Visitors get lost in our hospitals, and nurses spend hours walking them to clinics. I want an indoor guide robot with a display: it greets people, shows the way, leads them there at 1 m/s and goes back to charge by itself. It has no arms and carries nothing. People in front need to read it, and so do people walking behind. Wheelchair users must reach the whole touch area, so nothing to touch on the display above 1,220 mm. We'd build about 300 a year, and I'd like each to cost under €8,000 in parts and assembly.

Corridors are full of beds. Keep it within 600 x 600 mm on the floor, 1,650 mm tall and 90 kg, and let it turn round inside a 700 mm circle. It has to manage 1:12 ramps and 10 mm door strips from a standstill. When someone hits the emergency stop at full speed on a level floor, it stops within half a metre, even if the software has hung. People will lean on it and shove it, so it should catch itself. It gets wiped with disinfectant every day.

It should run nine hours on a charge at an average of 140 W, and be full again within six. Our docks are already on the walls: two flat live strips, centred 80 and 103 mm above the floor, 29.4 V and 14 A. We run these machines ourselves and pay for every repair. Our technicians should be able to change a wheel, the battery or a screen with hand tools, without opening the control electronics.

---

**What the corridor asks of the wheels**

1. **Loads.** I plan for 80 kg, or 785 N. A 1:12 ramp takes 785 × 0.083 = 65 N, and pulling away on it at 0.5 m/s² adds 40 N. That is 105 N, or 4.3 N·m at each of two 165 mm wheels. 1 m/s is 116 rpm.

2. **Drive wheels in the middle, four castors round them.** With the axle 200 mm ahead of the centre of a 600 mm base, the tail would sweep at least 500 mm, a 1 m circle. With the axle in the centre and a rounded plan 510 mm across the bumper, the corners sweep 279 mm, a circle of 557 mm.

3. **Sprung drive wheels, rigid castors.** Six rigid contacts would leave the tyres hanging over a dip. Sprung castors would cure that, but would tilt the lidar's plane. So each drive wheel trails on a milled aluminium arm. Its spring is squeezed 24 mm at 2.5 N/mm, and the 125 mm and 70 mm levers make that 107 N at the tyre. With the wheel's own weight, each tyre carries about 148 N. The wheel moves 13 mm up and 11 mm down, between rubber stops.

4. **A low pivot for grip.** It lies 56 mm up and 70 mm ahead of the axle, so driving forward adds 56/70 = 0.8 of the push to the tyres' load. At a friction of 0.6 the push reaches 0.6 × 296 / (1 − 0.48) = 341 N. In braking or reversing the sign turns, and 120 N is left.

5. **Hub motors.** A coaxial gearmotor about 150 mm long would reach from the wheel to 30 mm off the centre line, where the battery belongs. A bought 6.5 inch hub motor gives 8 N·m rated and 20 N·m peak, and turns at up to 200 rpm. It has no gears to wear, and carries its own bearings, encoder and spring-applied brake.

**Strips, shoves and stops**

6. **Door strips.** A 75 mm castor wheel needs 0.93 of its load to climb a square 10 mm edge. The front pair carries about 267 N, so that is 248 N at most: above the motors' rated 194 N, but below their peak and the tyres' grip.

7. **Guard rollers.** The short wheelbase makes the robot easy to tilt. After backing, the castors touch the floor 161 mm ahead of the axle and 119 mm behind it, and the front pair carries about 194 N. Then 194 × 280 / 1,270 = 43 N at the collar lifts that pair. Four acetal rollers, 207 mm ahead of and 210 mm behind the axle, then take over. The battery and a 2 kg steel weight lie low.

8. **Stopping without software.** One stop button is on the back and one on the front: with the first alone, someone in the robot's way would have to reach round it. The front one sits 107 mm beside the middle, across from the security camera. Its head stands 40 mm proud, 26 mm clear of the collar and more than 55° off the axes of both depth cameras. Each button has three opening contacts, in series with the other's. Two drop the relays that feed the motor drivers, and the third cuts the brakes' feed, so springs close the brakes. At 120 N of grip the robot slows at 1.5 m/s² and stops in 0.33 m, plus 0.1 m while the brakes close.

9. **A bumper all round.** Two silicone halves lie on ribbon switches. The lidar looks through a 240 degree slit. Ahead, ultrasonic sensors and two depth cameras cover what lies above and below its plane. Behind, only three ultrasonic sensors at 122 mm look out, so one that sees bed frames has to be added there before release.

**A display for people ahead and behind**

10. **Two fixed screens.** One screen on a turntable would save 5.5 kg, but adds a drive, a bearing and flexing leads that the operator would have to repair. Two 27 inch touch displays stand back to back. Lying flat, each is 626 mm long and breaks the 600 mm limit; upright it is 362 mm wide. The openings run from 601 to 1,199 mm above the floor. A small fixed head holds a 9.2 inch face display.

11. **A bolted frame.** A welded tube frame needs a fixture and straightening. Here four short uprights and two 903 mm masts, all sawn from one 40 × 40 aluminium profile, stand between laser-cut steel plates. This serves the cost aim, and a bent piece can be changed alone. A push at the collar can't exceed 785 × 210 / 1,270 = 130 N before the robot goes over. That puts 124 N·m on the 6 mm upper plate, or 58 MPa across its middle, against 235 MPa for S235; the peaks at the masts' feet have to be worked out.

**Nine hours, and a dock that is already there**

12. **Battery.** 140 W for nine hours is 1,260 Wh. The pack holds 25.9 V × 56 Ah = 1,450 Wh. It lies on acetal skids between the wheel arms, under the control box.

13. **Charging contacts.** Two brass strips at 80 and 103 mm stand 1 mm ahead of the bumper and give way by 7 mm, so a wall still meets the bumper. Their springs press with 14 N together, and 34 N when pushed home.

14. **Leads.** The leads of motors, contacts, floor sensors and base shells part at keyed couplings on the uprights, so the box stays shut in a repair. The screens' signal leads rise between the masts. Cameras, microphones and face display share a USB hub on the top plate.

**Making 300 a year**

- Plates, bridges, brackets and box: laser-cut and mostly bent steel, without tools of their own. Holes that must agree are tapped or reamed in jigs.
- Wheel arms and head bracket: milled aluminium. Pins, posts, seats and rollers: turned.
- Large shells, screen surrounds and head: moulded PC-ABS, mostly 3 to 3.4 mm thick. They need bosses and clean edges that thermoformed sheet would get only by gluing and trimming.
- Collar: moulded ABS. Bumper: press-moulded silicone, one shape for both ends.
- Hatch, camera trim, upper cover, neck sleeve, contact holder and contact guide: sintered nylon, because tools for such small pieces would not pay at 300 a year.
- Bought: hub motors, castors, battery, screens, computer, sensors, converters, buttons and fasteners.

**Assembly and service**

1. Screw rollers, castors and their bridges to the lower plate; add the spring posts with their lower stops and the wheel arms, then upper stops, springs and seats.
2. Fit the nose module, skids and rear uprights. Lower in the control box, wired on the bench; add the front uprights and couplings.
3. Add the upper plate with its masts. Slide in the battery from behind and shut it in with the weight.
4. Add rear frame, top plate, speakers and screens. The screens hang on pins in the masts while they are screwed fast.
5. Close base and body, then fit head, upper cover and collar.

To change a wheel, take off the rear cover and the base shells, unplug its leads and unclamp the axle through holes in the lower plate.

**Check against the brief**

- Floor space 600 × 600 mm: met, 511 × 510 mm over contacts and bumper.
- Height 1,650 mm: met, 1,500 mm.
- Mass 90 kg: not shown; 80 kg is only specified. Add up the pieces, with the larger base and its ballast, and weigh the first one.
- 700 mm turning circle: met, 557 mm.
- 1 m/s: met, 116 of 200 rpm.
- 1:12 ramps: met going forward, 4.3 of 8 N·m. Backing up one is to be tested: it needs 105 N, or 118 N at 90 kg, and the tyres grip with 120 N. The castors' rolling drag comes on top, so in reverse the controller must pull away more gently than 0.5 m/s².
- 10 mm strips: forward, to be tested; the rear rollers hang 9 mm up and must roll over the last millimetre. Backward, missed: 120 N of grip is too little, so it has to turn round. Reversing over one would take more than twice that grip, so I ask you: is nose first enough at every strip? A wide 19 mm threshold from rest is probably out of reach.
- Stop within 0.5 m: to be tested, 0.43 m worked out, and 90 / (2 × 120) + 0.1 = 0.48 m if ballast brings it to 90 kg. Down a 1:12 ramp it would need more than 0.8 m from full speed, so every ramp must be marked on its map: the controller slows it to 0.5 m/s before the slope begins and holds it to that on the way down. The computer's inertial unit only backs this up, as it feels a slope once the robot is on it. At 90 kg the ramp takes 74 N of the grip, and the robot gains 0.08 m/s while the brakes close: 0.58² × 90 / (2 × 46) + 0.06 = 0.39 m.
- Catching a shove: missed. The 43 N that lifts a pair of castors is low; it is the price of the small base. Before release that base must grow by 40 mm all round with its wheels, castors and rollers, to 591 × 590 mm and a 637 mm circle, and pass leaning tests. The tilt onto the rear rollers, 9 mm in 49 or 10°, carries a centre of mass guessed at 430 mm up back by 75 mm. So the limit at the collar rises only from 83 N to 785 × (250 − 75) / 1,270 = 108 N, and it may need ballast too, within the 90 kg. Forward it is lower still. The front rollers hang 13 mm up, and 13 mm in 46 or 15.8° carries that centre of mass 117 mm, so the limit there is 785 × (207 − 117) / 1,270 = 56 N and rises only to 80 N. Sideways and across the corners it isn't worked out yet. How shells, lidar, contacts and leads move out with the wheels has to be worked out, and how much ballast it takes. The model has none of this yet: it still has the small base and no added ballast.
- Nine hours at 140 W: to be tested. A pack that has lost more than 13% of its capacity no longer reaches it. Its maker has to say after how many charges that is.
- Full in six hours: to be tested; 56 Ah at 14 A is four hours, plus the slower end of the charge.
- Docks: heights met, strips at 80 and 103 mm. Driving onto them by itself, and the contacts' heat at 14 A, are to be tested.
- Greeting, leading, and reading on the move: a screen faces each way, but the software isn't shown and all three are to be tested.
- Touch height 1,220 mm: met, 1,199 mm. The stop buttons are no part of the displays and stand higher, at 1,261 mm in front and 1,273 mm behind.
- Disinfectant: to be tested on stressed PC-ABS, ABS and PC, and on the sintered nylon, whose pores have to be sealed first.
- Repairs with the control box shut: met, but not all are quick. For the battery, the rear cover, rear base shell, rear frame and weight come off. For the front screen, the collar, upper and rear covers, head, converters and both body shells do.
- €8,000: not costed; parts and assembly hours have to be priced before release. The profile frame, untooled sheet parts, printed small pieces and shared bumper serve it.

design.py (build123d, millimetres) builds the pieces and their assembly, and ends with product, the parts list, where each made piece names the folder of its shop programs. Its other words: bodies: what moves as one, the first standing still; joins: how the copies of a body hold; joints: a tree, each at 0 in the pose drawn; stops: copies that meet at the end of a range; rolls: how it runs on the floor; springs: their two ends; cables: drawn only; order: each copy with the way it comes from, and how far; show: about six seconds of the product at work; along: threaded on before the wire is fixed; yearly: how many are made in a year; spec: the ratings, loads, sizes and flows of such a product; drives: what moves each axis. Part 1 of 5:

FILE: design.py
"""Hospital guide robot: a two-wheel drive base, a body with two touch screens, and a fixed head.

The nose points to -x. Shells and panels are built facing +x; the front ones are turned round.
"""

import math
from functools import cache, partial

from build123d import *


# Skin
WALL, BODY_WALL, SEAM = 3, 3.4, 0.4
BASE_HALF, BASE_CORNER_R, BASE_CROWN_R = 250, 180, 900
PARTING_DRAFT = 1  # the flanks meet at a slight ridge
SKIRT_Z, WAIST_Z, BASE_TOP, BASE_TAPER = 33, 200, 320, 22
BUMPER_Z, BUMPER_TOP, BUMPER_PROUD = 32, 70, 5
STRIP_Z, STRIP_H, STRIP_T, STRIP_L = 39, 14, 3, 790  # bumper switch
CREST_Z, BUMPER_FALL, BUMPER_HOLLOW = STRIP_Z + STRIP_H / 2, 2.5, 58.5  # the bumper leads over its switch, and falls back above it
PEG_COUNT, PEG_END, PEG_Z, PEG_D, PEG_BARB = 12, 16, 62, 5, 0.7
SLIT_Z, SLIT_H, SLIT_END = 185, 32, 50
TRIM_WALL, TRIM_APEX, TRIM_SWEEP, TRIM_GAP = 2.5, 190, 30, 34
TRIM_EAR_X, TRIM_EARS = 218, [(y, z) for y in (-120, 120) for z in (158, 212)]
GLOW_AT, GLOW_L, GLOW_H, GLOW_LIFT = 166, 136, 18, 10.5
SONAR_Z, SONAR_YS, SONAR_D, SONAR_MOUTH, SONAR_MOUTH_L = 100, (48, 135, 191, 229, 245), 8, 12, 16
REAR_SONAR_Z, REAR_SONAR_YS, REAR_SONAR_D = 122, (-166, 0, 166), 20
CONTACT_ZS, CONTACT_L, CONTACT_H, CONTACT_R = (80, 103), 50, 8, 3
SIDE_SCREW_X, SIDE_SCREW_ZS = 10, (121, 306)
TAB_Y, LOW_TAB_X, TOP_TAB_X, TAB_T = 110, 223, 202, 2.7
LIGHT_Z, LIGHT_L, LIGHT_H, LIGHT_BORDER, LIGHT_FIELD = 186, 156, 24, 1.8, (188, 48, 1)
COVER_HALF, COVER_Z, COVER_TOP, COVER_R = 186, 223, 358, 15
BROW_TOP, BROW_HALF = 374, 202
FIX_X, FIX_Y, FIX_Z = 160, 169, 342
COVER_PEG_Y, COVER_PEG_Z = 74, 240
HATCH_HALF, HATCH_Z, HATCH_TOP = 62, 250, 302
HINGE_X, HINGE_Z, HINGE_R, HINGE_HOLE = 226, 296, 6, 2.1
PIN_Y, PIN_L, BARREL_HALF, SADDLE_BACK, SADDLE_H = 50, 16, 59, 221, 7  # the hatch's pins and their saddles
LATCH_X, LATCH_Z, MAGNET_D, MAGNET_T, MAGNET_GAP = 233.5, 262, 6, 2, 0.2  # about 5 N

# Body rows: height, half width, half depth before the panels are cut off, fullness (1 as the base, 0 an ellipse)
BODY_ROWS = [(320, 227, 227, 1), (380, 227, 224, 0.85), (440, 227, 219, 0.52), (550, 226, 209, 0.2), (700, 224, 199, 0.1),
             (900, 219, 190, 0.05), (1100, 213, 184, 0.05), (1200, 210, 178, 0.08), (1240, 208, 166, 0.2), (1260, 205, 152, 0.32),
             (1280, 198, 132, 0.48), (1300, 186, 108, 0.68), (1320, 164, 79, 0.95), (1330, 143, 60, 1), (1338, 106, 37, 1), (1342.5, 40, 11, 1)]
FACE_X, FACE_Z, LEAN, SWEEP_R, RIM = 119, 550, 4, 210, 8
SCREEN_Z, WINDOW_W, WINDOW_H, WINDOW_R = 900, 340, 600, 17
BEVEL_W, BEVEL_H, BEVEL_R, BEVEL_DEEP = 354, 654, 25, 6
GROOVE_HALF, GROOVE_Z, GROOVE_TOP, GROOVE_SLOPE = 166, 513, 546, 40
GRILLE_W, GRILLE_ZS, VENT_YS, VENT_L = 50, (520, 524, 528, 532, 536, 540), (-124, -92, -60, 60, 92, 124), 27
GRILLE_FRAME = [(27, 516.5, 9), (30, 543, 1)]
PANEL_SCREWS = [(s * y, z) for s in (-1, 1) for y, z in ((150, 484), (181, 566), (168, 1246))]
OPENING_Z, OPENING_HALF, TONGUE_ZS = 478, 184, (620, 880, 1140)
FRONT_OPENING, REAR_OPENING = [(124, 1234), (124, 1276), (84, 1276), (84, 1314)], [(146, 1234), (146, 1290), (42, 1290), (42, 1312)]
TOP_FIX_X, TOP_FIX_Y, TOP_FIX_Z = 45, 140, 1250
SHELL_FLOAT = 2.5  # the shells' upper screws stand in slots, for shrinkage and heat
INSERT_HOLES, INSERT_BOSS = {3: 4, 4: 5.6, 5: 6.4}, 10.5  # for heat-set inserts
CAMERA_HALF, CAMERA_Z, CAMERA_TOP, LEVEL_CAMERA_Z = 62, 1255, 1310, 1268
CHIN_CAMERA_X, CHIN_CAMERA_Z, CHIN_CAMERA_DIP = 78, 1289, 50
LENS_Y, LENS_Z, LENS_D, MIC_Y, MIC_Z = -107, 1259, 21, 32, 1243
BUTTON_Y, BUTTON_Z, STOP_HOLE, RELEASE_HOLE = 123, 1271, 16.2, 25.2
STOP_BOSS_D, STOP_RISE = 45, 24  # lifts the stop button's head clear of the collar
LID_Z, LID_TOP, LID_LOW_HALF, LID_TOP_HALF, LID_SCREW_Y, LID_SCREW_Z = 1243, 1313, 70, 96, 54, 1300
LID_POST_X, LID_SEAT_X = 54, 62
CAMERA_EAR_X, CAMERA_EAR_Y, CAMERA_EAR_Z = 56, 73, 1292
CAMERA_L, CAMERA_H, CAMERA_DEEP = 90, 16, 12
NECK_L, NECK_W, NECK_R, NECK_Z = 86, 104, 36, 1325

# Head rows: depth behind the face, half width low and high, bottom, top, corner radius
HEAD_X, HEAD_Z, HEAD_TILT, HEAD_SEAM = -94, 1414, 16, 33
BEZEL_ROWS = [(0, 136, 119, -86, 88, 40), (14, 141, 123, -91, 93, 44), (HEAD_SEAM, 145, 126, -95, 96, 48)]
HOOD_ROWS = [BEZEL_ROWS[-1], (100, 141, 122, -93, 92, 47), (180, 134, 113, -90, 85, 45)]
HEAD_FLOOR, HEAD_BACK, HEAD_HEEL_R = 1348, 84, 34
CARRIER_DEEP, CARRIER_SCREWS = 17, [(y, h) for y in (-113, 113) for h in (-40, 36)]
CATCH_DEEP, CATCH_HALF, CATCH_H = 156, 30, 20
NECK_SCREWS, NECK_LEAD, WINDOW_SPRUE = [(28, -24), (28, 24)], (24, 0), (0, -72)
NECK_GROMMET, FAN_GROMMET = (20, 15, 25), (12, 8, 16)  # hole, bore and flange; the head's plug passes the first

COLLAR_Z, COLLAR_TOP, COLLAR_HALF, COLLAR_WALL = 1238, 1302, 232, 2.5
COLLAR_FRONT, COLLAR_REAR, COLLAR_CHAMFER = 160, 100, 35
YOKE_FRONT, YOKE_TOP, YOKE_HALF, YOKE_SLOPE, YOKE_UNDER = 73, 1335, 155, 50, 1316
COLLAR_BAY, BUTTON_BAY, COLLAR_SENSOR_HOLE = 148, 152, 12  # open for cameras and buttons
COLLAR_SEAT_Z, COLLAR_SCREW_XS, COLLAR_SCREW_Y, COLLAR_WELL, COLLAR_LEAD_Z = 1272, (16, 58), 218, 10.5, 1275
WING_W, WING_FOOT, WING_RISER, WING_HEAD, WING_R, WING_SCREWS = 40, 150, 188, 18, 8, [(-11, 160), (11, 160)]  # the collar's brackets

# Running gear
WHEEL_D, WHEEL_W, TRACK = 165, 42, 400
AXLE_Z, AXLE_D, AXLE_FLATS, AXLE_END = WHEEL_D / 2, 17, 14, 59.5
CASTOR_D, CASTOR_W, CASTOR_TYRE, CASTOR_TRAIL = 75, 50, 13, 21
CASTOR_X, FRONT_CASTOR_Y, REAR_CASTOR_Y = 140, 118, 145
CASTOR_H, CASTOR_ROOM = 96, 132
FRONT_ROLLER, REAR_ROLLER = (-207, 45, 33, 40), (210, 63, 22, 26)  # x, y, z, diameter
ROLLER_W, ROLLER_CHAMFER, ROLLER_HUB, ROLLER_STEP = 15.6, 2, 30, 0.6
ROLLER_BORE, ROLLER_LEG, ROLLER_T, ROLLER_TOE = 8.2, 8, 11, 7  # the bracket's toe stays inside the smaller roller
ROLLER_BRACKET_W, ROLLER_FOOT, ROLLER_FOOT_T, ROLLER_SCREWS = 20, 43, 10, [(0, 27), (0, 37.5)]
ROLLER_WINDOW = [(23, -15), (23, ROLLER_LEG), (12, 21)]  # half of the opening in the plate: it narrows round the bracket, to leave a web beside the castor
# Each drive wheel trails on a sprung arm. The low pivot adds 0.8 of the forward push to the tyre's load, and takes 0.8 of the braking force off it:
# the tyres grip at a sill, and in a sudden stop they slip before a castor lifts
ARM_RISE, ARM_DROOP = 11, 9  # degrees: 13 up at the wheel for a strip under the tyres, and 11 down for a 19 mm sill under the castors
PIVOT_X, PIVOT_Z, PIVOT_D, PIVOT_L, PIVOT_PLAY = -70, 56, 10, 33, 0.04
BUSH_D, BUSH_L, END_PLAY = 14, 10, 0.1
BLOCK_L, BLOCK_W, BLOCK_H, BLOCK_SCREW_XS = 48, 12, 25, (-58, -46)  # the pivot's block
DOWEL_XS, DOWEL_D, DOWEL_L, DOWEL_DEEP, DOWEL_HOLE = (-77, -37), 3, 10, 6, 3.1  # tight in the block, and free in the plate by 0.15 degrees of toe
ARM_Y, ARM_W, ARM_TOP, ARM_STEP, EYE, EYE_CHAMFER, FORK_W = 158, 35, 103, 32, 11, 5, 13
TAIL_FRONT, TAIL_END, TAIL_Z, TAIL_TOP, TAIL_SLOT_W, TAIL_SLOT_L, TAIL_SHIFT = 25, 75, 69, 78, 11.5, 26, 2  # the slot clears the post while the bump stop is squeezed
CAP_Z, CAP_SCREW_X, CAP_W, CAP_T, SEAT_HALF, LEAD_IN = AXLE_Z - 6, 15, 28, 10, AXLE_D / 2 + 0.03, 0.5
POST_X, POST_D = 55, 10
SPRING_D, SPRING_WIRE, SPRING_COILS, SPRING_FREE, SPRING_FITTED, SPRING_RECESS, SPRING_PLAY = 32, 2.5, 6, 78, 54, 1.5, 0.6
STOP_D, STOP_BORE = 20, 9.6
SEAT_D, SEAT_T, SEAT_SPIGOT_D, SEAT_SPIGOT, SEAT_BORE = 33, 3, 26, 4, 5.5

# Frame
PLATE_Z, PLATE_T, PLATE_INSET = 36, 5, 8
FLOOR = PLATE_Z + PLATE_T
THICK_SHEET, BATTERY_PAD_T, SCREEN_PAD_T = 3, 3, 2
CLINCH_M3, CLINCH_M4, CLINCH_M5 = 4.2, 5.4, 6.4  # holes for self-clinching nuts and standoffs
DECK_Z, DECK_T, DECK_INSET = 311, 6, 29
DECK = DECK_Z + DECK_T
ROOF_Z, ROOF_T, HEAD_FRAME_T, CARRIER_T = 1220, 5, 5, 3
ROOF = ROOF_Z + ROOF_T
PROFILE, PROFILE_SLOT, PROFILE_LIP, PROFILE_FLOOR, PROFILE_CORE, PROFILE_THREAD = 40, 8.2, 4.3, 8, 6.8, 26  # 40 x 40 profile, slot 8
UPRIGHT_X, UPRIGHT_Y, MAST_Y = 48, 118, 60
BRIDGE_W, BRIDGE_T, BRIDGE_R, FRONT_BRIDGE_HALF, REAR_BRIDGE_HALF, BRIDGE_SCREW_X, BRIDGE_SCREW_Y = 68, 6, 10, 52, 79, 18, 30
BATTERY_X, BATTERY_L, BATTERY_W, BATTERY_H, BATTERY_PORTS = 18, 220, 138, 158, {"power": (-48, 104), "data": (-48, 84)}
SKID_Y, SKID_HALF, SKID_W, SKID_H, SKID_HORN, SKID_SCREW_X = 48, 104, 15, 10, 30, 70
BATTERY_Z, BATTERY_BACK = FLOOR + SKID_H, BATTERY_X + BATTERY_L / 2
WEIGHT_L, WEIGHT_W, WEIGHT_H, WEIGHT_SCREW_X, WEIGHT_SCREW_Y = 250, 50, 20, 166, 115  # its screws stand beside the control box
WEIGHT_X = BATTERY_BACK + BATTERY_PAD_T - 1 + WEIGHT_W / 2  # it squeezes the battery's pads by 1
WEIGHT_Z = CASTOR_H + BRIDGE_T
STRAP_W, STRAP_SCREWS = 46, [(x, y) for x in (-12, 12) for y in (-86, 86)]
STRAP_HALF, STRAP_H, STRAP_FOOT, STRAP_LIP = BATTERY_W / 2 + 1, SKID_H + BATTERY_H + 1.5, 25, 26
STANDBY_X, STANDBY_L, STANDBY_SCREW_Y = 180, 106, 60
GUSSET_LEG, GUSSET_HOLE = 66, 50
BRACKET_RISE, BRACKET_SCREWS = 25, (17, 30)
LIDAR_X, LIDAR_Z, LIDAR_SCREW, NOSE_BACK, NOSE_HALF = 200, 112, 12, 178, 35
NOSE_X, NOSE_SCREWS, CONTACT_X, CONTACT_T, CONTACT_SCREW_Y = 228, [(200, -23), (200, 23), (186, 0)], 246, 10, 12
TERMINALS, CONTACT_SCREWS = ([(side * CONTACT_SCREW_Y, CONTACT_ZS[0]), (-side * CONTACT_SCREW_Y, CONTACT_ZS[1])] for side in (1, -1))
HOLDER_FLOOR, TERMINAL_L, LUG_T, LUG_REACH, LUG_H = 5, 6, 0.8, 7, 11
CONTACT_Z, CONTACT_STROKE = sum(CONTACT_ZS) / 2, 7  # the contacts give way until they lie behind the shell
GUIDE_PINS, GUIDE_PIN_L, HOLDER_SCREWS, LEAD_SLEEVE = [(-24, CONTACT_Z), (24, CONTACT_Z)], 40, [(-20, 66), (20, 66)], 8
CONTACT_SPRING_D, CONTACT_WIRE, CONTACT_COILS, CONTACT_FREE, CONTACT_FITTED = 8.2, 0.8, 7, 25, 20  # 7 N each, 17 N pushed home
HOLDER_BACK = NOSE_X + CONTACT_STROKE
REAR_FRAME_X, REAR_FRAME_SCREWS, SWITCH_Z = 210, [(195, -30), (195, 30)], 274
REAR_FRAME_TOP, REAR_POSTS, REAR_POST_L = 298, [(-18, 244), (18, 244)], 40
FLOOR_SENSOR_XS, FLOOR_SENSOR_Y = (-233, 224), 25

# Electrics
BOX_Z, BOX_TOP, BOX_FRONT, BOX_REAR, BOX_FOOT, BOX_SCREW_Z, SHEET = 218, 296, -135, 168, 18, 234, 2
ANGLE_LEG, ANGLE_HOLE = 31, 21.5
BOX_HALF, BOX_FLOOR = UPRIGHT_Y - ANGLE_HOLE, BOX_Z + SHEET
LID_HALF, LID_TONGUE_Y, LID_TONGUE_W = BOX_HALF - 4.5, 60, 20
BOX_WINDOWS, BOX_WINDOW_Z, BOX_WINDOW_H, BOX_WINDOW_R = {"Short": (46, (-100, 0)), "Long": (76, (121,))}, 268, 40, 8  # length and places along x
BOX_LID_SCREWS = [(x, y) for x in (BOX_FRONT - 10, BOX_REAR + 10) for y in (-75, 75)]
FAN_Z, FAN_PITCH, FAN_LEAD = 258, 50, (60, 280)  # 60 mm fan
COMPUTER_X, COMPUTER_HOLES = -76, [(x, y) for x in (-47.5, 47.5) for y in (-69, 69)]  # 3.5 inch board
BOARD_T, BOARD_LIFT = 1.6, 8
DRIVER_X, DRIVER_Y, DRIVER_SIZE, DRIVER_HOLES = 29, 47, (90, 84), [(x, y) for x in (-40, 40) for y in (-37, 37)]
POWER_X, POWER_SIZE, POWER_HOLES = 121, (84, 176), [(x, y) for x in (-37, 37) for y in (-83, 0, 83)]
DRIVER_SOCKETS = {"supply": (-3, 35), "motor": (-35, 0), "encoder": (19, -35), "bus": (38, 20)}  # keyed
POWER_SOCKETS = {"battery": (-18, -78), "battery data": (-33, -71), "charger": (0, -79), "left light": (12, -80), "rear bumper": (22, -80),
                 "left driver": (-6, -17), "right driver": (-6, -8), "main switch": (26, -16), "left converter": (26, -4), "right converter": (26, 8),
                 "left bus": (-35, 15), "computer": (-35, 30), "right bus": (-35, 45), "release": (-30, 60), "stop": (-15, 60), "fan": (0, 60),
                 "standby battery": (-29, 70), "front floor sensor": (-14, 70), "rear floor sensor": (6, 70), "rear sonars": (27, 70),
                 "front sonars": (-22, 80), "lidar": (-9, 80), "right light": (1, 80), "front bumper": (11, 80), "status light": (21, 80)}  # keyed
COUPLING_W, COUPLING_T, COUPLING_L, COUPLING_Z, BUTTON_COUPLING = 13, 9, 16, 228, (29, 48)  # where the shells' leads part
FRONT_STOP_COUPLING = (-29, -60)
BASE_COUPLINGS = {"left light": (-37, -1), "right light": (-37, 1), "front sonars": (-59, 1), "front bumper": (37, 1), "rear sonars": (59, 1), "rear bumper": (37, -1),
                  "antenna": (-59, -1)}  # x and side
HEAVY_W, HEAVY_T, HEAVY_L, HEAVY_Z, FLOOR_COUPLING_Z, LAND = 18, 11, 20, 200, 130, 11  # where the leads of motors, contacts and floor sensors part
LED_SIZE, LED_HOLES, LED_LIFT = (130, 20), [(-60, 0), (60, 0)], 20
CONVERTER_Y, CONVERTER_SCREW_X, CONVERTER_LEAD_X, ANTENNA_X = 176, 42, 72, -180
SCREEN_W, SCREEN_H, SCREEN_T, SCREEN_DEEP = 362, 626, 22, 10.4
SCREEN_PAD, SCREEN_PAD_WINDOW = (WINDOW_W + 18, WINDOW_H + 18, WINDOW_R), (WINDOW_W + 2, WINDOW_H + 2, WINDOW_R)
VESA_Y, VESA_RISES = 100, (-50, 150)  # VESA 200 x 200, M4
FINGER_ZS, FINGER_HALF = {1: (860, 1010), -1: (900, 1050)}, 14
HANGER_D, HANGER_L, HANGER_PROUD, HANGER_DROP = 5, 32, 4, 10.5  # the pins that the screens hang on, each under a finger's screw
SPEAKER_X, SPEAKER_Z, SPEAKER_FOOT_SCREWS = 94, 530, [(134, -20), (134, 20)]
CAN_D, CAN_DEEP, CAN_WALL, SPEAKER_LEAD, SPEAKER_COUPLING_Z = 55, 50, 2, (0, -22), 400  # the box behind a speaker
DISPLAY_W, DISPLAY_H, DISPLAY_SCREWS = 210, 120, [(y, h) for y in (-90, 90) for h in (-35, 35)]
NECK_FACE, NECK_T, NECK_EAR_Y, NECK_BOLT_Y, NECK_BOLT_Z, NECK_RIB_Z, NECK_RIB_W = -6, 15, 32, 11, 1272, 1285, 6
HEAD_FRAME_SCREWS = [(-28, -25), (-28, 25)]
DUCT_Z, DUCT_L, DUCT_W, PLUG_H, PORT_X, PORT_TOP = 640, 480, 25, 7, 42, 17
COMPUTER_PORTS = {"lidar": -50, "antenna": -30, "front speaker": -18, "front screen": -9, "hub": 0, "rear screen": 9, "rear speaker": 18, "bus": 30, "supply": 50}
SCREEN_PORTS, SCREEN_PORT_RISE = {"supply": 40, "signal": 12}, -290
USB_Y, USB_L, USB_H, USB_SCREW_X, USB_PORTS = -100, 58, 12, 22, [(x, y) for x in (-7, 7) for y in (21, 7, -7, -21)]

# Main switch
ROCKER_L = 31  # rim length, in front of the panel
ROCKER_W = 25  # rim width
ROCKER_RIM = 2.2  # rim thickness
ROCKER_CUT_L = 28.5  # cut-out length
ROCKER_CUT_W = 22  # cut-out width
ROCKER_PANEL_MIN = 0.8  # thinnest panel
ROCKER_PANEL_MAX = 3  # thickest panel
ROCKER_DEPTH = 17  # body depth behind the panel's front, without the tabs
ROCKER_TILT = 8  # tilt of the rocker to either side
ROCKER_TAB_W = 6.3  # width of the push-on tabs
ROCKER_TAB_L = 9  # length of the tabs
ROCKER_TABS = [[0, -5.5], [0, 5.5], [10, -5.5], [10, 5.5]]  # tabs' places, x and y

# Speaker
SPEAKER_W = 52  # frame's width, both ways
SPEAKER_DEEP = 32  # depth behind the flange
SPEAKER_CUT = 48  # cut-out
SPEAKER_PITCH = 42  # between the screw holes, both ways
SPEAKER_HOLE = 3.4  # screw hole
SPEAKER_TRAY = 18  # basket depth
SPEAKER_MAG = 40  # magnet diameter
SPEAKER_MAG_T = 8  # magnet thickness
SPEAKER_MAG_ID = 20  # magnet's hole
SPEAKER_PLATE = 3  # thickness of each steel plate at the magnet


# ---------------------------------------------------------------- plain features

def box(x0, x1, y0, y1, z0, z1):
    return Solid.make_box(abs(x1 - x0), abs(y1 - y0), abs(z1 - z0), Plane((min(x0, x1), min(y0, y1), min(z0, z1))))


def rod(at, way, d, length, draft=0):
    """A cylinder from a point along a direction; with draft it widens on its way."""
    plane = Plane(origin=at, z_dir=way)
    if draft:
        return Solid.make_cone(d / 2, d / 2 + length * tan(draft), length, plane)
    return Solid.make_cylinder(d / 2, length, plane)


def disc(d, z0, z1, x=0, y=0):
    return rod((x, y, min(z0, z1)), Z, d, abs(z1 - z0))


def ring(outer, inner, z0, z1):
    return disc(outer, z0, z1) - disc(inner, z0, z1)


def outline(points, r=0):
    """A polygon with rounded corners; a third number in a point is that corner's own radius."""
    with BuildSketch() as sketch:
        with BuildLine():
            Polyline(*[p[:2] for p in points], close=True)
        make_face()
        for p in points:
            if radius := p[2] if len(p) > 2 else r:
                fillet(sketch.vertices().sort_by_distance((*p[:2], 0))[0], radius)
    return sketch.face()


def both_sides(points):
    """The right half of an outline, followed by its mirror image."""
    return [*points, *[(-p[0], *p[1:]) for p in reversed(points)]]


def pane(w, h, r=0, at=(0, 0)):
    """A rectangle with round corners; it is a slot where the radius is half its height."""
    with BuildSketch() as sketch:
        if r >= h / 2:
            SlotOverall(w, h)
        elif r:
            RectangleRounded(w, h, r)
        else:
            Rectangle(w, h)
    return Pos(*at) * sketch.face()


def upright_slot(d, play, at):
    """A slot for a screw that may stand so much higher or lower."""
    return Pos(*at) * Rot(0, 0, 90) * pane(d + 2 * play, d, d / 2)


def prism(face, plane, start, end):
    return Solid.extrude(plane.offset(start) * face, plane.z_dir * (end - start))


def folded(path, t, plane, start, end, radius=None):
    """Sheet of thickness t along a path of one of its faces, the metal to the left; the inner bend radius is t unless given."""
    points, r = [Vector(*p) for p in path], radius or t
    lefts = [Z.cross(b - a).normalized() for a, b in zip(points, points[1:])]
    near, far = [], []
    for p, before, after in zip(points, lefts[:1] + lefts, lefts + lefts[-1:]):
        q, turn = p + (before + after) * (t / (1 + before.dot(after))), before.cross(after).Z
        radii = (0, 0) if abs(turn) < 1e-6 else (r + t, r) if turn > 0 else (r, r + t)
        near.append((p.X, p.Y, radii[0]))
        far.append((q.X, q.Y, radii[1]))
    return prism(outline(near + far[::-1]), plane, start, end)


def holes(d, spots, start, end, plane=Plane.XY):
    cut(*[plane * disc(d, start, end, *spot) for spot in spots])


def grid(xs, ys):
    return [(x, y) for x in xs for y in ys]


def pair(half, middle=0):
    return middle - half, middle + half


def turned(points):
    """A solid of revolution about z, from (radius, z) points."""
    return Solid.revolve(Plane.XZ * outline(points), 360, Axis.Z)


def hexagon(flats, z0, z1):
    return prism(outline([(flats / 2 / cos(30) * cos(a), flats / 2 / cos(30) * sin(a)) for a in range(0, 360, 60)]), Plane.XY, z0, z1)


def blend(plane, *sections, ruled=True):
    """A loft through (offset, outline) pairs."""
    return Solid.make_loft([(plane.offset(at) * face).outer_wire() for at, face in sections], ruled)


def cut(*tools):
    add(list(tools), mode=Mode.SUBTRACT)


def keep(tool):
    add(tool, mode=Mode.INTERSECT)


def sin(degrees):
    return math.sin(math.radians(degrees))


def cos(degrees):
    return math.cos(math.radians(degrees))


def tan(degrees):
    return math.tan(math.radians(degrees))


X, Y, Z = Vector(1, 0, 0), Vector(0, 1, 0), Vector(0, 0, 1)
SIDES = (-1, 1)
FRONT, REAR = Rot(0, 0, 180), Location()


# ---------------------------------------------------------------- the skin

NOSE_CENTRE = Vector(BASE_HALF - BASE_CROWN_R, 0)
FLANK_CENTRE = Vector(-BASE_CROWN_R * sin(PARTING_DRAFT), BASE_HALF - BASE_CROWN_R * cos(PARTING_DRAFT))
CHORD = FLANK_CENTRE - NOSE_CENTRE
CORNER_CENTRE = NOSE_CENTRE + CHORD / 2 + Z.cross(CHORD.normalized()) * math.sqrt((BASE_CROWN_R - BASE_CORNER_R) ** 2 - CHORD.length ** 2 / 4)
CORNER_FROM, CORNER_TO = ((CORNER_CENTRE - centre).normalized() for centre in (NOSE_CENTRE, FLANK_CENTRE))
TAPER = math.degrees(math.atan2(BASE_TAPER, BASE_TOP - WAIST_Z))
FACE = Plane(origin=(FACE_X, 0, FACE_Z), x_dir=Y, z_dir=(cos(LEAN), 0, sin(LEAN)))
SWEEP_CENTRE = FACE.origin + FACE.z_dir * SWEEP_R
HEAD = Plane(origin=(HEAD_X, 0, HEAD_Z), x_dir=Y, z_dir=(cos(HEAD_TILT), 0, -sin(HEAD_TILT)))  # the head's mouldings are built on its face
TO_HEAD = HEAD.location.inverse()


def base_plan(inset, z):
    """Half of the base's outline: a crowned flank, a corner, the crowned nose, a corner and a flank."""
    corner, crown = BASE_CORNER_R - inset, BASE_CROWN_R - inset
    seam = Vector(0, FLANK_CENTRE.Y + math.sqrt(crown ** 2 - FLANK_CENTRE.X ** 2))
    half = [seam, FLANK_CENTRE + (CORNER_TO + (seam - FLANK_CENTRE) / crown).normalized() * crown,
            *(CORNER_CENTRE + way.normalized() * corner for way in (CORNER_TO, CORNER_TO + CORNER_FROM, CORNER_FROM))]
    points = [(p.X, p.Y, z) for p in half] + [(BASE_HALF - inset, 0, z)] + [(p.X, -p.Y, z) for p in reversed(half)]
    return Wire([*(Edge.make_three_point_arc(*points[k:k + 3]) for k in range(0, 10, 2)), Edge.make_line(points[-1], points[0])])


def base_loft(*rows):
    return Solid.make_loft([base_plan(*row) for row in rows], ruled=True)


def base_band(outer, inner, z0, z1):
    return base_loft((outer, z0), (outer, z1)) - base_loft((inner, z0), (inner, z1))


@cache
def base_skin(inset=0):
    """Half of the base, stepped in behind the bumper. A room inside runs past both open ends."""
    past = 1 if inset else 0
    return base_loft((inset + WALL, SKIRT_Z - past), (inset + WALL, BUMPER_TOP + inset * 0.4), (inset, BUMPER_TOP + WALL + inset * 0.4),
                     (inset, WAIST_Z), (inset + BASE_TAPER + past * tan(TAPER), BASE_TOP + past))


def on_base(y, z, inset=0):
    """The plane that touches the base's upright wall at y; its z points outward."""
    start, end = ((CORNER_CENTRE + way * BASE_CORNER_R).Y for way in (CORNER_FROM, CORNER_TO))
    centre, r = (CORNER_CENTRE, BASE_CORNER_R) if start <= abs(y) <= end else (NOSE_CENTRE if abs(y) < start else FLANK_CENTRE, BASE_CROWN_R)
    across = (abs(y) - centre.Y) / (r - inset)
    out = Vector(math.sqrt(1 - across ** 2), math.copysign(across, y))
    return Plane(origin=(centre.X + (r - inset) * out.X, y, z), x_dir=Z.cross(out), z_dir=out)


def on_flank(side, z, x=0):
    """The plane that touches the base at a side seam; its x is the robot's."""
    tilt = TAPER if z > WAIST_Z else 0
    half = BASE_HALF - (z - WAIST_Z) * tan(tilt) - abs(x) * tan(PARTING_DRAFT)
    return Plane(origin=(x, side * half, z), x_dir=X, z_dir=(0, side * cos(tilt), sin(tilt)))


def round_skirt(count, end, z):
    """Planes that touch the skirt at even steps, from one side seam round to the other; their z points outward."""
    rim = Wire(base_plan(WALL, z).edges().filter_by(GeomType.CIRCLE))
    for k in range(count):
        share = (end + k * (rim.length - 2 * end) / (count - 1)) / rim.length
        at, normal = rim.position_at(share), Z.cross(rim.tangent_at(share))
        yield Plane(origin=at, x_dir=Z, z_dir=normal * math.copysign(1, normal.dot(at)))


def on_face(y, z, deep=0):
    """The plane of the black panel at y and z."""
    return Plane(origin=FACE.from_local_coords((y, (z - FACE_Z) / cos(LEAN), -deep)), x_dir=Y, z_dir=FACE.z_dir)


def face_x(z, deep=0):
    if z >= FACE_Z:
        return FACE_X - (z - FACE_Z) * tan(LEAN) - deep / cos(LEAN)
    return SWEEP_CENTRE.X - math.sqrt((SWEEP_R + deep) ** 2 - (SWEEP_CENTRE.Z - z) ** 2)


def even(rows, count):
    """Rows at even steps, on curves that pass through the given ones and never overshoot them."""
    steps = [math.dist(a[:2], b[:2]) for a, b in zip(rows, rows[1:])]
    rates = [[(v - u) / h for u, v in zip(a, b)] for a, b, h in zip(rows, rows[1:], steps)]
    slopes = [rates[0], *([2 * p * q / (p + q) if p * q > 0 else 0 for p, q in zip(a, b)] for a, b in zip(rates, rates[1:])), rates[-1]]
    for i in range(count):
        s, k = i * sum(steps) / (count - 1), 0
        while k < len(steps) - 1 and s > steps[k]:
            s, k = s - steps[k], k + 1
        t, h = s / steps[k], steps[k]
        yield [(1 + 2 * t) * (1 - t) ** 2 * a + t * (1 - t) ** 2 * h * p + t * t * (3 - 2 * t) * b + t * t * (t - 1) * h * q
               for a, b, p, q in zip(rows[k], rows[k + 1], slopes[k], slopes[k + 1])]


def body_section(z, wide, deep, full, inset):
    """Half of the body's outline at one height, between the base's shape and an ellipse."""
    shoulder, crown, foot = BODY_ROWS[7], BODY_ROWS[-1], BASE_HALF - BASE_TAPER
    z -= inset * max(z - shoulder[0], 0) / (crown[0] - shoulder[0])
    wide, deep = wide - inset * min(wide / shoulder[1], 1), deep - inset * min(deep / shoulder[2], 1)
    rim = Wire(base_plan(BASE_TAPER, 0).edges().filter_by(GeomType.CIRCLE))
    points = []
    for p in sorted((rim.position_at(k / 16) / foot for k in range(17)), key=lambda p: p.Y):
        oval = p.normalized()
        p = p * full + Vector(oval.X, oval.Y * (1 - oval.X * tan(2 * PARTING_DRAFT))) * (1 - full)
        points.append(Vector(max(p.X, 0) * deep, p.Y * wide, z))
    pace, lean = deep * (math.pi + 0.2 * full) / 16, wide * tan((2.5 - full) * PARTING_DRAFT) * math.pi / 16
    curve = Edge.make_spline(points, [Vector(pace, lean), Vector(-pace, lean)], parameters=list(range(17)), scale=False)
    return Wire([curve, Edge.make_line(points[-1], points[0])])


@cache
def body_skin(inset=0):
    return Solid.make_loft([body_section(*row, inset) for row in even(BODY_ROWS, 38)])


def body_half_width(z):
    return min(even(BODY_ROWS, 600), key=lambda row: abs(row[0] - z))[1]


@cache
def behind_face(deep=0):
    """All that lies deeper than this behind the black panel's leaning, swept face."""
    sweep = [(SWEEP_CENTRE.X - (SWEEP_R + deep) * cos(a), SWEEP_CENTRE.Z - (SWEEP_R + deep) * sin(a)) for a in (LEAN, 40, 75)]
    with BuildPart() as room:
        with BuildSketch(Plane.XZ):
            with BuildLine():
                ThreePointArc(*sweep)
                Polyline(sweep[2], (sweep[2][0], 250), (-80, 250), (-80, 1420), (face_x(1420, deep), 1420), sweep[0])
            make_face()
        extrude(amount=300, both=True)
    return room.part.solid()


@cache
def brow(inset=0):
    """The swelling of the rear shell round the top of the rear cover."""
    with BuildPart() as swelling:
        add(base_loft((BASE_TAPER + inset, BASE_TOP), (BASE_TAPER + inset, COVER_TOP + 2 - inset * 0.4), (BASE_TAPER + 16 + inset, BROW_TOP + 2 - inset * 0.4)))
        run_out = [(BROW_HALF - inset, 120), (COVER_HALF + 2 - inset, 172), (COVER_HALF - 16 - inset, 240)]
        keep(prism(outline([(x, y) for y, x in both_sides(run_out)]), Plane.XY, BASE_TOP, BROW_TOP + 5))
    return swelling.part.solid()


def head_section(low, high, bottom, top, r, inset=0, crown=3):
    """A trapezoid with crowned sides and round corners."""
    corners = both_sides([(low - inset, bottom + inset + 2 * crown), (high - inset, top - inset - crown)])
    with BuildSketch() as sketch:
        with BuildLine():
            for a, b, rise in zip(corners, corners[1:] + corners[:1], (crown, crown, crown, 2 * crown)):
                SagittaArc(a, b, -rise)
        make_face()
        fillet(sketch.vertices(), r - inset)
    return sketch.face()


def head_loft(rows, inset=0):
    return blend(Plane.XY, *[(row[0], head_section(*row[1:], inset)) for row in rows], ruled=False)


@cache
def head_profile(inset=0):
    """The head from the side: an arch over the shoulders, a round heel and the back."""
    arch_r, arch_x, back_lean = 108, -5, 3.5
    arch = [(arch_x - (arch_r + inset) * sin(a), HEAD_FLOOR - arch_r + (arch_r + inset) * cos(a)) for a in (60, 30, 0)]
    heel = [(HEAD_BACK - HEAD_HEEL_R + (HEAD_HEEL_R - inset) * sin(a), HEAD_FLOOR + HEAD_HEEL_R - (HEAD_HEEL_R - inset) * cos(a)) for a in (0, 45, 90 - back_lean)]
    top = (heel[2][0] + 150 * sin(back_lean), heel[2][1] + 150 * cos(back_lean))
    with BuildPart() as room:
        with BuildSketch(Plane(TO_HEAD * Plane.XZ.location)):
            with BuildLine():
                ThreePointArc(*arch)
                Line(arch[2], heel[0])
                ThreePointArc(*heel)
                Polyline(heel[2], top, (-160, top[1]), (-160, arch[0][1]), arch[0])
            make_face()
        extrude(amount=180, both=True)
    return room.part.solid()


@cache
def hood_skin(inset=0):
    return (head_loft(HOOD_ROWS, inset) & head_profile(inset)).solid()


# ---------------------------------------------------------------- base shells

SONAR_PORTS = [on_base(side * y, SONAR_Z) for side in SIDES for y in SONAR_YS]
REAR_SONAR_PORTS = [on_base(y, REAR_SONAR_Z) for y in REAR_SONAR_YS]
PEG_SEATS = list(round_skirt(PEG_COUNT, PEG_END, PEG_Z))


def side_screw_seats(x):
    return [on_flank(side, z, x) for side in SIDES for z in SIDE_SCREW_ZS]


def seam_tab(seat, room, reach=17):
    """A tongue that grows from the wall and reaches past the seam, inside the other shell."""
    near = WALL + 0.1
    tip = near + reach * tan(1.7)
    with BuildPart() as tab:
        add(prism(outline([(-reach, -tip), (0, -near), (0, -1), (110, -1), (110, -tip - WALL - 1.5), (-reach, -tip - WALL + 0.2)]), Plane.XZ, -12, 12))
        keep(prism(outline([(-reach, -5.5), (110, -8), (110, 8), (-reach, 5.5)]), Plane.XY, -20, 0))
    placed = seat * tab.part.solid()
    return [*(placed & room).solids(), *(placed & box(-50, 0, -300, 300, 0, BASE_TOP)).solids()]


def screw_boss(x, y, z, d, room, length=40):
    return rod((x, y, z), X, d, length, 0.75) & room


def pilot(x, y, z, d, deep):
    """A cored hole, d across at half its depth."""
    return rod((x, y, z), X, d + deep * tan(0.6), deep, -0.6)


def countersunk(seat, d, mouth, deep):
    return [rod(seat.origin + seat.z_dir, -seat.z_dir, d, deep + 1), rod(seat.origin - seat.z_dir * (mouth - d) / 2, seat.z_dir, d, (mouth - d) / 2 + 1, 45)]


def cover_opening(grow=0, start=100):
    return prism(pane(2 * (COVER_HALF + grow), COVER_TOP - COVER_Z + 2 * grow, COVER_R + grow, (0, (COVER_Z + COVER_TOP) / 2)), Plane.YZ, start, 270)


def lead_notch():
    """For the bumper's lead."""
    return prism(outline([(-1, STRIP_Z + 3), (9, STRIP_Z + 4), (9, STRIP_Z + 10), (-1, STRIP_Z + 11)]), Plane.XZ, 230, 260)


def lidar_slit():
    return prism(pane(300, SLIT_H, SLIT_H / 2, (SLIT_END + 150, SLIT_Z)), Plane.XZ, -300, 300)


@cache
def base_half(drilled):
    with BuildPart() as shell:
        add(base_skin())
        cut(base_skin(WALL))
        plate_tabs(LOW_TAB_X, PLATE_Z, -1, 7)
        if drilled:
            holes(4.5, grid([LOW_TAB_X], pair(TAB_Y)), PLATE_Z, PLATE_Z - WALL)
            cut(*[seat * disc(PEG_D, -WALL - 1, 1) for seat in PEG_SEATS])
        cut(lead_notch())
    return shell.part


def plate_tabs(x, z, way, half):
    """Two tapered tabs that lie on a plate of the frame at z."""
    side_view = outline([(x - 30, z), (x + 30, z), (x + 30, z + way * WALL), (x - 30, z + way * (2 * TAB_T - WALL))])
    for y in pair(TAB_Y):
        plan = outline([(x - 6, y - half), (x + 30, y - half - 3), (x + 30, y + half + 3), (x - 6, y + half)])
        add(prism(plan, Plane.XY, z - 5, z + 5) & prism(side_view, Plane.XZ, -200, 200) & base_skin(1))


def sonar_mouth(port):
    """An oval throat that opens at 45 degrees."""
    throat = (SONAR_D - SONAR_MOUTH) / 2
    return port * blend(Plane.XY, *[(out, pane(SONAR_MOUTH_L + 2 * grow, SONAR_MOUTH + 2 * grow, SONAR_MOUTH)) for out, grow in ((-WALL - 1, throat), (throat, throat), (1, 1))])


def make_front_base_shell(drilled=True):
    room = base_skin(WALL / 2)
    with BuildPart() as shell:
        add(base_half(drilled))
        cut(lidar_slit())
        cut(*[prism(pane(CONTACT_L + 4, CONTACT_H + 4, 6, (0, z)), Plane.YZ, 230, 260) for z in CONTACT_ZS])
        plate_tabs(TOP_TAB_X, DECK, 1, 11)
        for y in pair(TAB_Y):  # forks that slide onto two screw heads, so that the shell comes off under the closed body
            cut(prism(outline([(TOP_TAB_X + u, y + v) for v, u in both_sides([(4.6, -7), (3.7, 4)])]), Plane.XY, DECK - 1, BASE_TOP + 1))
        add([screw_boss(TRIM_EAR_X, y, z, 6, room) for y, z in TRIM_EARS])
        cut(*[pilot(TRIM_EAR_X, y, z, 2.3, 13) for y, z in TRIM_EARS])
        for seam in side_screw_seats(0):
            add(seam_tab(seam, room))
        if drilled:
            cut(*map(sonar_mouth, SONAR_PORTS))
            cut(*[rod(seat.origin, -seat.z_dir, 4, 12) for seat in side_screw_seats(-SIDE_SCREW_X)])
    return shell.part


def make_rear_base_shell(drilled=True):
    with BuildPart() as shell:
        add(base_half(drilled))
        cut(cover_opening(SEAM))
        cut(prism(pane(LIGHT_L, LIGHT_H, 10, (0, LIGHT_Z)), Plane.YZ, 230, 260))
        cut(prism(pane(*LIGHT_FIELD, (0, LIGHT_Z)), Plane.YZ, 230, 260) - base_skin(0.5))
        cut(base_band(-1, 1.1, 150, WAIST_Z) & prism(pane(LIGHT_L + 2 * LIGHT_BORDER, LIGHT_H + 2 * LIGHT_BORDER, 10 + LIGHT_BORDER, (0, LIGHT_Z)), Plane.YZ, 230, 260))
        if drilled:
            cut(*[port * disc(REAR_SONAR_D, -5, 1) for port in REAR_SONAR_PORTS])
            cut(*[tool for seat in side_screw_seats(SIDE_SCREW_X) for tool in countersunk(seat, 3.4, 6.8, 5)])
    return shell.part


def slit_room(grow=0):
    """The lidar's fan: it opens toward the nose by half a degree above and below."""
    apex, half = TRIM_APEX - grow / cos(TRIM_SWEEP), SLIT_H / 2 + grow
    wedge = [(x, SLIT_Z + s * (half - (BASE_HALF - x) * tan(0.6))) for x, s in ((0, -1), (320, -1), (320, 1), (0, 1))]
    with BuildPart() as room:
        add(prism(outline(wedge), Plane.XZ, -300, 300))
        keep(prism(outline([(apex, 0), (apex - 300 * tan(TRIM_SWEEP), -300), (320, -300), (320, 300), (apex - 300 * tan(TRIM_SWEEP), 300)]), Plane.XY, 100, 300))
    return room.part.solid()


def on_trim(side):
    """The middle of a light window, on the back of the trim's wall; z points into the slit."""
    out = Vector(cos(TRIM_SWEEP), side * sin(TRIM_SWEEP))
    middle = Vector(TRIM_APEX - GLOW_AT * sin(TRIM_SWEEP), side * GLOW_AT * cos(TRIM_SWEEP), SLIT_Z)
    return Plane(origin=middle - out * TRIM_WALL, x_dir=Z.cross(out), z_dir=out)


def trim_ear(y, z, grow=0):
    way = math.copysign(1, z - SLIT_Z)
    root, tip = SLIT_Z + way * (SLIT_H / 2 + 1), z + way * (5 + grow)
    return outline([(y - 7 - grow, root), (y + 7 + grow, root), (y + 6 + grow, tip, 3), (y - 6 - grow, tip, 3)])


def lidar_room():
    return prism(outline([(140, -TRIM_GAP - 3), (228, -TRIM_GAP, 30), (228, TRIM_GAP, 30), (140, TRIM_GAP + 3)]), Plane.XY, 150, SLIT_Z + SLIT_H / 2 - 1.5)


def make_slit_trim():
    with BuildPart() as trim:
        add(slit_room(TRIM_WALL))
        keep(base_loft((WALL + 1, 150), (WALL + 1, 220)))
        cut(slit_room())
        cut(lidar_room())
        for y, z in TRIM_EARS:
            add(prism(trim_ear(y, z), Plane.YZ, TRIM_EAR_X - TRIM_WALL, TRIM_EAR_X))
            cut(rod((TRIM_EAR_X, y, z), -X, 3.4, TRIM_WALL))
        for side in SIDES:
            cut(prism(pane(GLOW_L * cos(TRIM_SWEEP), GLOW_H, 6, (on_trim(side).origin.Y, SLIT_Z)), Plane.YZ, 40, 200))
    return trim.part


def make_bumper():
    """Buttoned to the skirt along its upper edge. Its crest, which meets a wall first, lies on the ribbon switch alone."""
    rows = [(2, BUMPER_Z), (0.3, BUMPER_Z + 2), (0, CREST_Z), (BUMPER_FALL, BUMPER_TOP - 1.5), (BUMPER_FALL + 1.5, BUMPER_TOP)]
    with BuildPart() as bumper:
        add(base_loft(*[(fall - BUMPER_PROUD, z) for fall, z in rows]))
        cut(base_loft((WALL, 0), (WALL, 100)), box(-1, SEAM, -300, 300, 0, 100))
        cut(base_loft((WALL - STRIP_T, 0), (WALL - STRIP_T, BUMPER_HOLLOW)))
        r, back = PEG_D / 2, -WALL - 0.1  # barbed pegs that pull through the skirt
        peg = turned([(0, 1), (r - 0.1, 1), (r - 0.1, back), (r + PEG_BARB, back), (r - PEG_BARB, back - 4), (0, back - 4)])
        add([seat * peg for seat in PEG_SEATS])
    return bumper.part


@cache
def cover_skin(inset=0):
    return base_loft((inset, WAIST_Z), (inset + BASE_TAPER, BASE_TOP), (inset + BASE_TAPER, BROW_TOP))


def hatch_opening(grow=0):
    corners = [(HATCH_HALF + grow, HATCH_Z - grow, 7), (HATCH_HALF + grow, HATCH_TOP + grow, 1)]
    return prism(outline(both_sides(corners)), Plane.YZ, 200, 260)


def screw_well(side):
    return rod((FIX_X + 2 * WALL, side * FIX_Y, FIX_Z), X, 9, 40, 0.75)


def latch_tongue(grow=0):
    return outline(both_sides([(8 + grow, HATCH_Z - SEAM - 2), (6 + grow, LATCH_Z + 6 + grow, 4)]))


def latch_rooms():
    """In front of the tongue, and the magnet's pocket."""
    return [prism(latch_tongue(1), Plane.YZ, LATCH_X, 260) & hatch_opening(SEAM), rod((LATCH_X, 0, LATCH_Z), -X, MAGNET_D + 0.1, MAGNET_T)]


def keeper(side, back, front):
    """A tab behind a pin of the hatch. It lies inside the opening, through which the mould forms its face."""
    return box(back, front, side * (BARREL_HALF + SEAM), side * (HATCH_HALF + SEAM), HINGE_Z - SADDLE_H / 2, HINGE_Z + 2)


def hinge_saddle(side):
    """A lug beside the opening, and its groove, which is open to the inside."""
    edge, end = HATCH_HALF + SEAM, PIN_Y + PIN_L + 0.1
    sections = [(x, outline([(side * y, HINGE_Z + h) for h, y in both_sides([(SADDLE_H / 2 + grow, edge), (SADDLE_H / 2 + grow, end + 1.5 + grow)])]))
                for x, grow in ((SADDLE_BACK, 0), (HINGE_X + 8, 0.3))]
    groove = pane(12, HINGE_HOLE, HINGE_HOLE, (HINGE_X + HINGE_HOLE / 2 - 6, HINGE_Z))
    return blend(Plane.YZ, *sections), prism(groove, Plane.XZ, -side * edge, -side * end)


def make_rear_cover():
    room, seat = cover_skin(WALL / 2), FIX_X + WALL
    with BuildPart() as cover:
        add(cover_skin())
        cut(cover_skin(WALL))
        keep(cover_opening())
        cut(hatch_opening(SEAM))
        add((cover_skin(WALL) - cover_skin(WALL + 2)) & box(200, 260, -15, 15, HATCH_Z - 4, HATCH_Z + 4))  # the hatch's ledge
        add(prism(latch_tongue(), Plane.YZ, LATCH_X - WALL, 250) & cover_skin(WALL + 1))  # carries the catch's magnet
        cut(*latch_rooms())
        for side in SIDES:
            add(screw_boss(seat, side * FIX_Y, FIX_Z, 13, room))
            cut(screw_well(side), rod((seat, side * FIX_Y, FIX_Z), X, 4.5, WALL))
            add(screw_boss(REAR_FRAME_X - 5, side * COVER_PEG_Y, COVER_PEG_Z, 4, room))
            lug, groove = hinge_saddle(side)
            add([lug & room, keeper(side, SADDLE_BACK, HINGE_X - HINGE_HOLE / 2)])
            cut(groove)
    return cover.part


def make_hatch():
    with BuildPart() as hatch:
        add(cover_skin())
        cut(cover_skin(WALL))
        keep(hatch_opening())
        cut(box(200, 260, -70, 70, HINGE_Z - 3, BASE_TOP))
        add(rod((HINGE_X, -HATCH_HALF, HINGE_Z), Y, 2 * HINGE_R, 2 * HATCH_HALF) & cover_skin())
        nib = BASE_HALF - (HATCH_Z + 4 - WAIST_Z) * tan(TAPER)
        add(prism(pane(20, 3, 1.5, (0, HATCH_Z + 4)), Plane.YZ, nib - 1, nib + 5))
        add(rod((LATCH_X + MAGNET_GAP, 0, LATCH_Z), X, MAGNET_D + 3, 10) & cover_skin(WALL / 2))
        cut(rod((LATCH_X + MAGNET_GAP, 0, LATCH_Z), X, MAGNET_D + 0.1, MAGNET_T))
        for side in SIDES:  # each pin is laid in a slot, pushed outward and bonded
            cut(box(200, HINGE_X + 1.5, side * (PIN_Y - PIN_L - 2), side * PIN_Y, *pair(1.5, HINGE_Z)))
            cut(box(200, HINGE_X + 2.2, side * BARREL_HALF, side * HATCH_HALF, *pair(HINGE_R, HINGE_Z)))
            cut(rod((HINGE_X, side * PIN_Y, HINGE_Z), Y * side, HINGE_HOLE, PIN_L))
    return hatch.part


def make_status_diffuser():
    with BuildPart() as lens:
        add(base_band(0, WALL, 150, WAIST_Z) & prism(pane(LIGHT_L - SEAM, LIGHT_H - SEAM, 10, (0, LIGHT_Z)), Plane.YZ, 230, 260))
        add(base_band(WALL, WALL + 1.5, 150, WAIST_Z) & prism(pane(LIGHT_L + 14, LIGHT_H + 7, 4, (0, LIGHT_Z - 2)), Plane.YZ, 230, 260))
    return lens.part

# ---------------------------------------------------------------- body shells and panels

def body_opening(top):
    """What the screen, the speaker and the parts above the screen look through."""
    return outline(both_sides([(125, OPENING_Z), (125, 497), (172, 497), (172, 578), (OPENING_HALF, 578), (OPENING_HALF, 1234), *top]), 4)


def neck_outline(grow=0):
    return pane(NECK_L + 2 * grow, NECK_W + 2 * grow, NECK_R + grow)


def panel_seat(z):
    """Where the head of a panel screw bears."""
    return face_x(z, RIM) - 7.1


@cache
def body_room(inset=0):
    return (body_skin(inset) & behind_face(RIM + inset)).solid()


def wing_notches():
    """In the side seams, under the collar, for its brackets and leads."""
    low, high, deep = COLLAR_SEAT_Z - ROOF_T - SHELL_FLOAT, COLLAR_LEAD_Z + 1 + SHELL_FLOAT, WING_W / 2 + 2
    return [prism(outline([(-1, low - 1.5), (deep, low), (deep, high), (-1, high + 1.5)]), Plane.XZ, side * 185, side * 220) for side in SIDES]


def body_details(top):
    """What both body shells have: the opening, the neck's hole, the notches and the seats of the panel screws."""
    cut(*wing_notches())
    cut(prism(body_opening(top), Plane.YZ, 30, 260), prism(neck_outline(0.5), Plane.XY, 1315, 1350))
    cut(box(-30, 260, -260, 260, BASE_TOP - 5, BASE_TOP + SEAM))
    add([rod((panel_seat(z), y, z), X, 7, 10, 2) & behind_face(RIM + 1) for y, z in PANEL_SCREWS])
    cut(*[rod((panel_seat(z), y, z), X, 3.7, 10, -1) for y, z in PANEL_SCREWS])


def make_front_body_shell():
    room, bore = body_skin(WALL / 2), INSERT_HOLES[4]
    with BuildPart() as shell:
        add(body_room())
        cut(body_room(BODY_WALL))
        body_details(FRONT_OPENING)
        cut(prism(outline(both_sides([(53, BASE_TOP - 5), (48, BASE_TOP + 18, 11)])), Plane.YZ, 200, 240) - base_loft((BASE_TAPER + 1.8, 310), (BASE_TAPER + 3.2, 340)))
        for side in SIDES:  # bosses for inserts
            add(screw_boss(FIX_X, side * FIX_Y, FIX_Z, INSERT_BOSS, room))
            add(screw_boss(TOP_FIX_X, side * TOP_FIX_Y, TOP_FIX_Z, INSERT_BOSS, behind_face(RIM + 1)))
            cut(rod((FIX_X, side * FIX_Y, FIX_Z), X, bore, 30, -0.6) & body_skin(WALL / 2 + 0.7), rod((TOP_FIX_X, side * TOP_FIX_Y, TOP_FIX_Z), X, bore, 15.3, -0.6))
    return shell.part


def cover_ear(side):
    y = side * (FIX_Y + 13)
    return blend(Plane.YZ, (FIX_X, pane(44, 18, 4, (y, FIX_Z))), (FIX_X + 20, pane(45, 19, 4, (y, FIX_Z))))


def lid_slot(side, near, far):
    return blend(Plane.YZ, *[(x, upright_slot(d, SHELL_FLOAT, (side * LID_SCREW_Y, LID_SCREW_Z))) for x, d in ((LID_POST_X, near), (LID_SEAT_X, far))])


def make_rear_body_shell():
    with BuildPart() as shell:
        add([body_room(), brow()])
        cut(body_room(BODY_WALL))
        cut(brow(BODY_WALL))
        for side in SIDES:  # ears and pads that the covers' screws clamp
            add(cover_ear(side) & brow(WALL / 2))
            add(lid_slot(side, 10, 10.4) & behind_face(RIM + 1))
        cut(cover_opening(SEAM, FIX_X + WALL))
        body_details(REAR_OPENING)
        for side in SIDES:
            cut(rod((FIX_X, side * FIX_Y, FIX_Z), X, 4.5, WALL), lid_slot(side, 4.9, 4.5))
    return shell.part


def groove_room(grow=0):
    """The recess under a screen: a sloping guide face with vents, and a roof."""
    lip = face_x(GROOVE_Z) - grow / cos(GROOVE_SLOPE)
    slope = [(lip - (z - GROOVE_Z) * tan(GROOVE_SLOPE), z) for z in (490, 560)]
    mouths = [(x, outline(both_sides([(GROOVE_HALF - 2 + g, GROOVE_Z - 1 - g, 22 + g), (GROOVE_HALF + g, GROOVE_TOP + g, 3 + g)])))
              for x, g in ((80, grow - 1), (140, grow + 0.5))]
    return (blend(Plane.YZ, *mouths) & prism(outline([*slope, (160, 560), (160, 490)]), Plane.XZ, -200, 200)).solid()


def bevel_room(deep=0):
    """The dished border of a screen."""
    grow = deep * 0.8
    mouth = pane(BEVEL_W + grow, BEVEL_H + grow, BEVEL_R)
    return blend(on_face(0, SCREEN_Z, deep), (0, mouth), (-BEVEL_DEEP, pane(WINDOW_W + 3 * deep, WINDOW_H + 3 * deep, WINDOW_R)))


@cache
def surround():
    with BuildPart() as panel:
        add(body_skin() & behind_face())
        cut(behind_face(RIM))
        cut(body_skin(WALL) & behind_face(WALL))
        add([groove_room(WALL) & behind_face(1), bevel_room(WALL)])
        cut(groove_room(), bevel_room())
        cut(groove_room(0.6) & prism(outline(both_sides(GRILLE_FRAME)), Plane.YZ, 80, 130))
        cut(prism(pane(WINDOW_W, WINDOW_H, WINDOW_R), on_face(0, SCREEN_Z), -20, 0))
        cut(*[prism(pane(GRILLE_W - max(528 - z, 0), 1.8, 0.9, (0, z)), Plane.YZ, 80, 130) for z in GRILLE_ZS])
        cut(*[prism(pane(VENT_L, 4, 2, (y, GROOVE_TOP - 4)), Plane.YZ, 80, 130) for y in VENT_YS])
        for y, z in PANEL_SCREWS:
            add(screw_boss(panel_seat(z), y, z, 6, behind_face(WALL / 2), 18) - behind_face(RIM))
            cut(pilot(panel_seat(z), y, z, 2.4, 13.6))
    return panel.part


def camera_outline(grow=0):
    return outline(both_sides([(CAMERA_HALF - 6 + grow, CAMERA_Z - grow, 10), (CAMERA_HALF + grow, 1281), (CAMERA_HALF + grow, CAMERA_TOP + grow, 4)]))


def make_front_surround():
    with BuildPart() as panel:
        add([surround(), stop_boss(FRONT_STOP_AT)])
        cut(prism(camera_outline(0.3), Plane.YZ, 50, 80), on_face(LENS_Y, LENS_Z) * disc(LENS_D, -5, 1), stop_boss(FRONT_STOP_AT, WALL))
        cut(FRONT_STOP_AT * disc(STOP_HOLE, -5, 1))
        for side in SIDES:
            cut(on_face(side * MIC_Y, MIC_Z) * disc(2, -5, 1))
            add(screw_boss(CAMERA_EAR_X, side * CAMERA_EAR_Y, CAMERA_EAR_Z, 6, behind_face(WALL / 2)))
            cut(pilot(CAMERA_EAR_X, side * CAMERA_EAR_Y, CAMERA_EAR_Z, 2.3, 8.5))
    return panel.part


def lid_outline(grow=0):
    return outline(both_sides([(LID_LOW_HALF + grow, LID_Z - grow), (LID_TOP_HALF + grow, LID_TOP + grow)]), 14)


def stop_boss(at, inset=0):
    return rod(at.offset(-inset).origin, -FACE.z_dir, STOP_BOSS_D - 1.8 * inset, STOP_RISE + 1, LEAN + 2)


STOP_AT, RELEASE_AT = on_face(BUTTON_Y, BUTTON_Z, -STOP_RISE), on_face(-BUTTON_Y, BUTTON_Z)
FRONT_STOP_AT = on_face(-LENS_Y, LENS_Z, -STOP_RISE)  # across from the security camera


def make_rear_surround():
    with BuildPart() as panel:
        add([surround(), stop_boss(STOP_AT)])
        cut(prism(lid_outline(SEAM), Plane.YZ, 50, 80), stop_boss(STOP_AT, WALL))
        cut(STOP_AT * disc(STOP_HOLE, -5, 1), RELEASE_AT * disc(RELEASE_HOLE, -5, 1))
    return panel.part


def make_upper_cover():
    with BuildPart() as lid:
        add(prism(lid_outline(), Plane.YZ, 50, 80) & behind_face())
        cut(behind_face(2.5))
        for side in SIDES:
            add(screw_boss(50, side * LID_SCREW_Y, LID_SCREW_Z, 17, behind_face(1)) - behind_face(RIM))
            cut(rod((LID_SEAT_X, side * LID_SCREW_Y, LID_SCREW_Z), X, 13, 10), prism(upright_slot(4.5, SHELL_FLOAT, (side * LID_SCREW_Y, LID_SCREW_Z)), Plane.YZ, 50, 70))
    return lid.part


LEVEL_CAMERA = on_face(0, LEVEL_CAMERA_Z)
CHIN_CAMERA = Plane(origin=(CHIN_CAMERA_X, 0, CHIN_CAMERA_Z), x_dir=Y, z_dir=(cos(CHIN_CAMERA_DIP), 0, -sin(CHIN_CAMERA_DIP)))
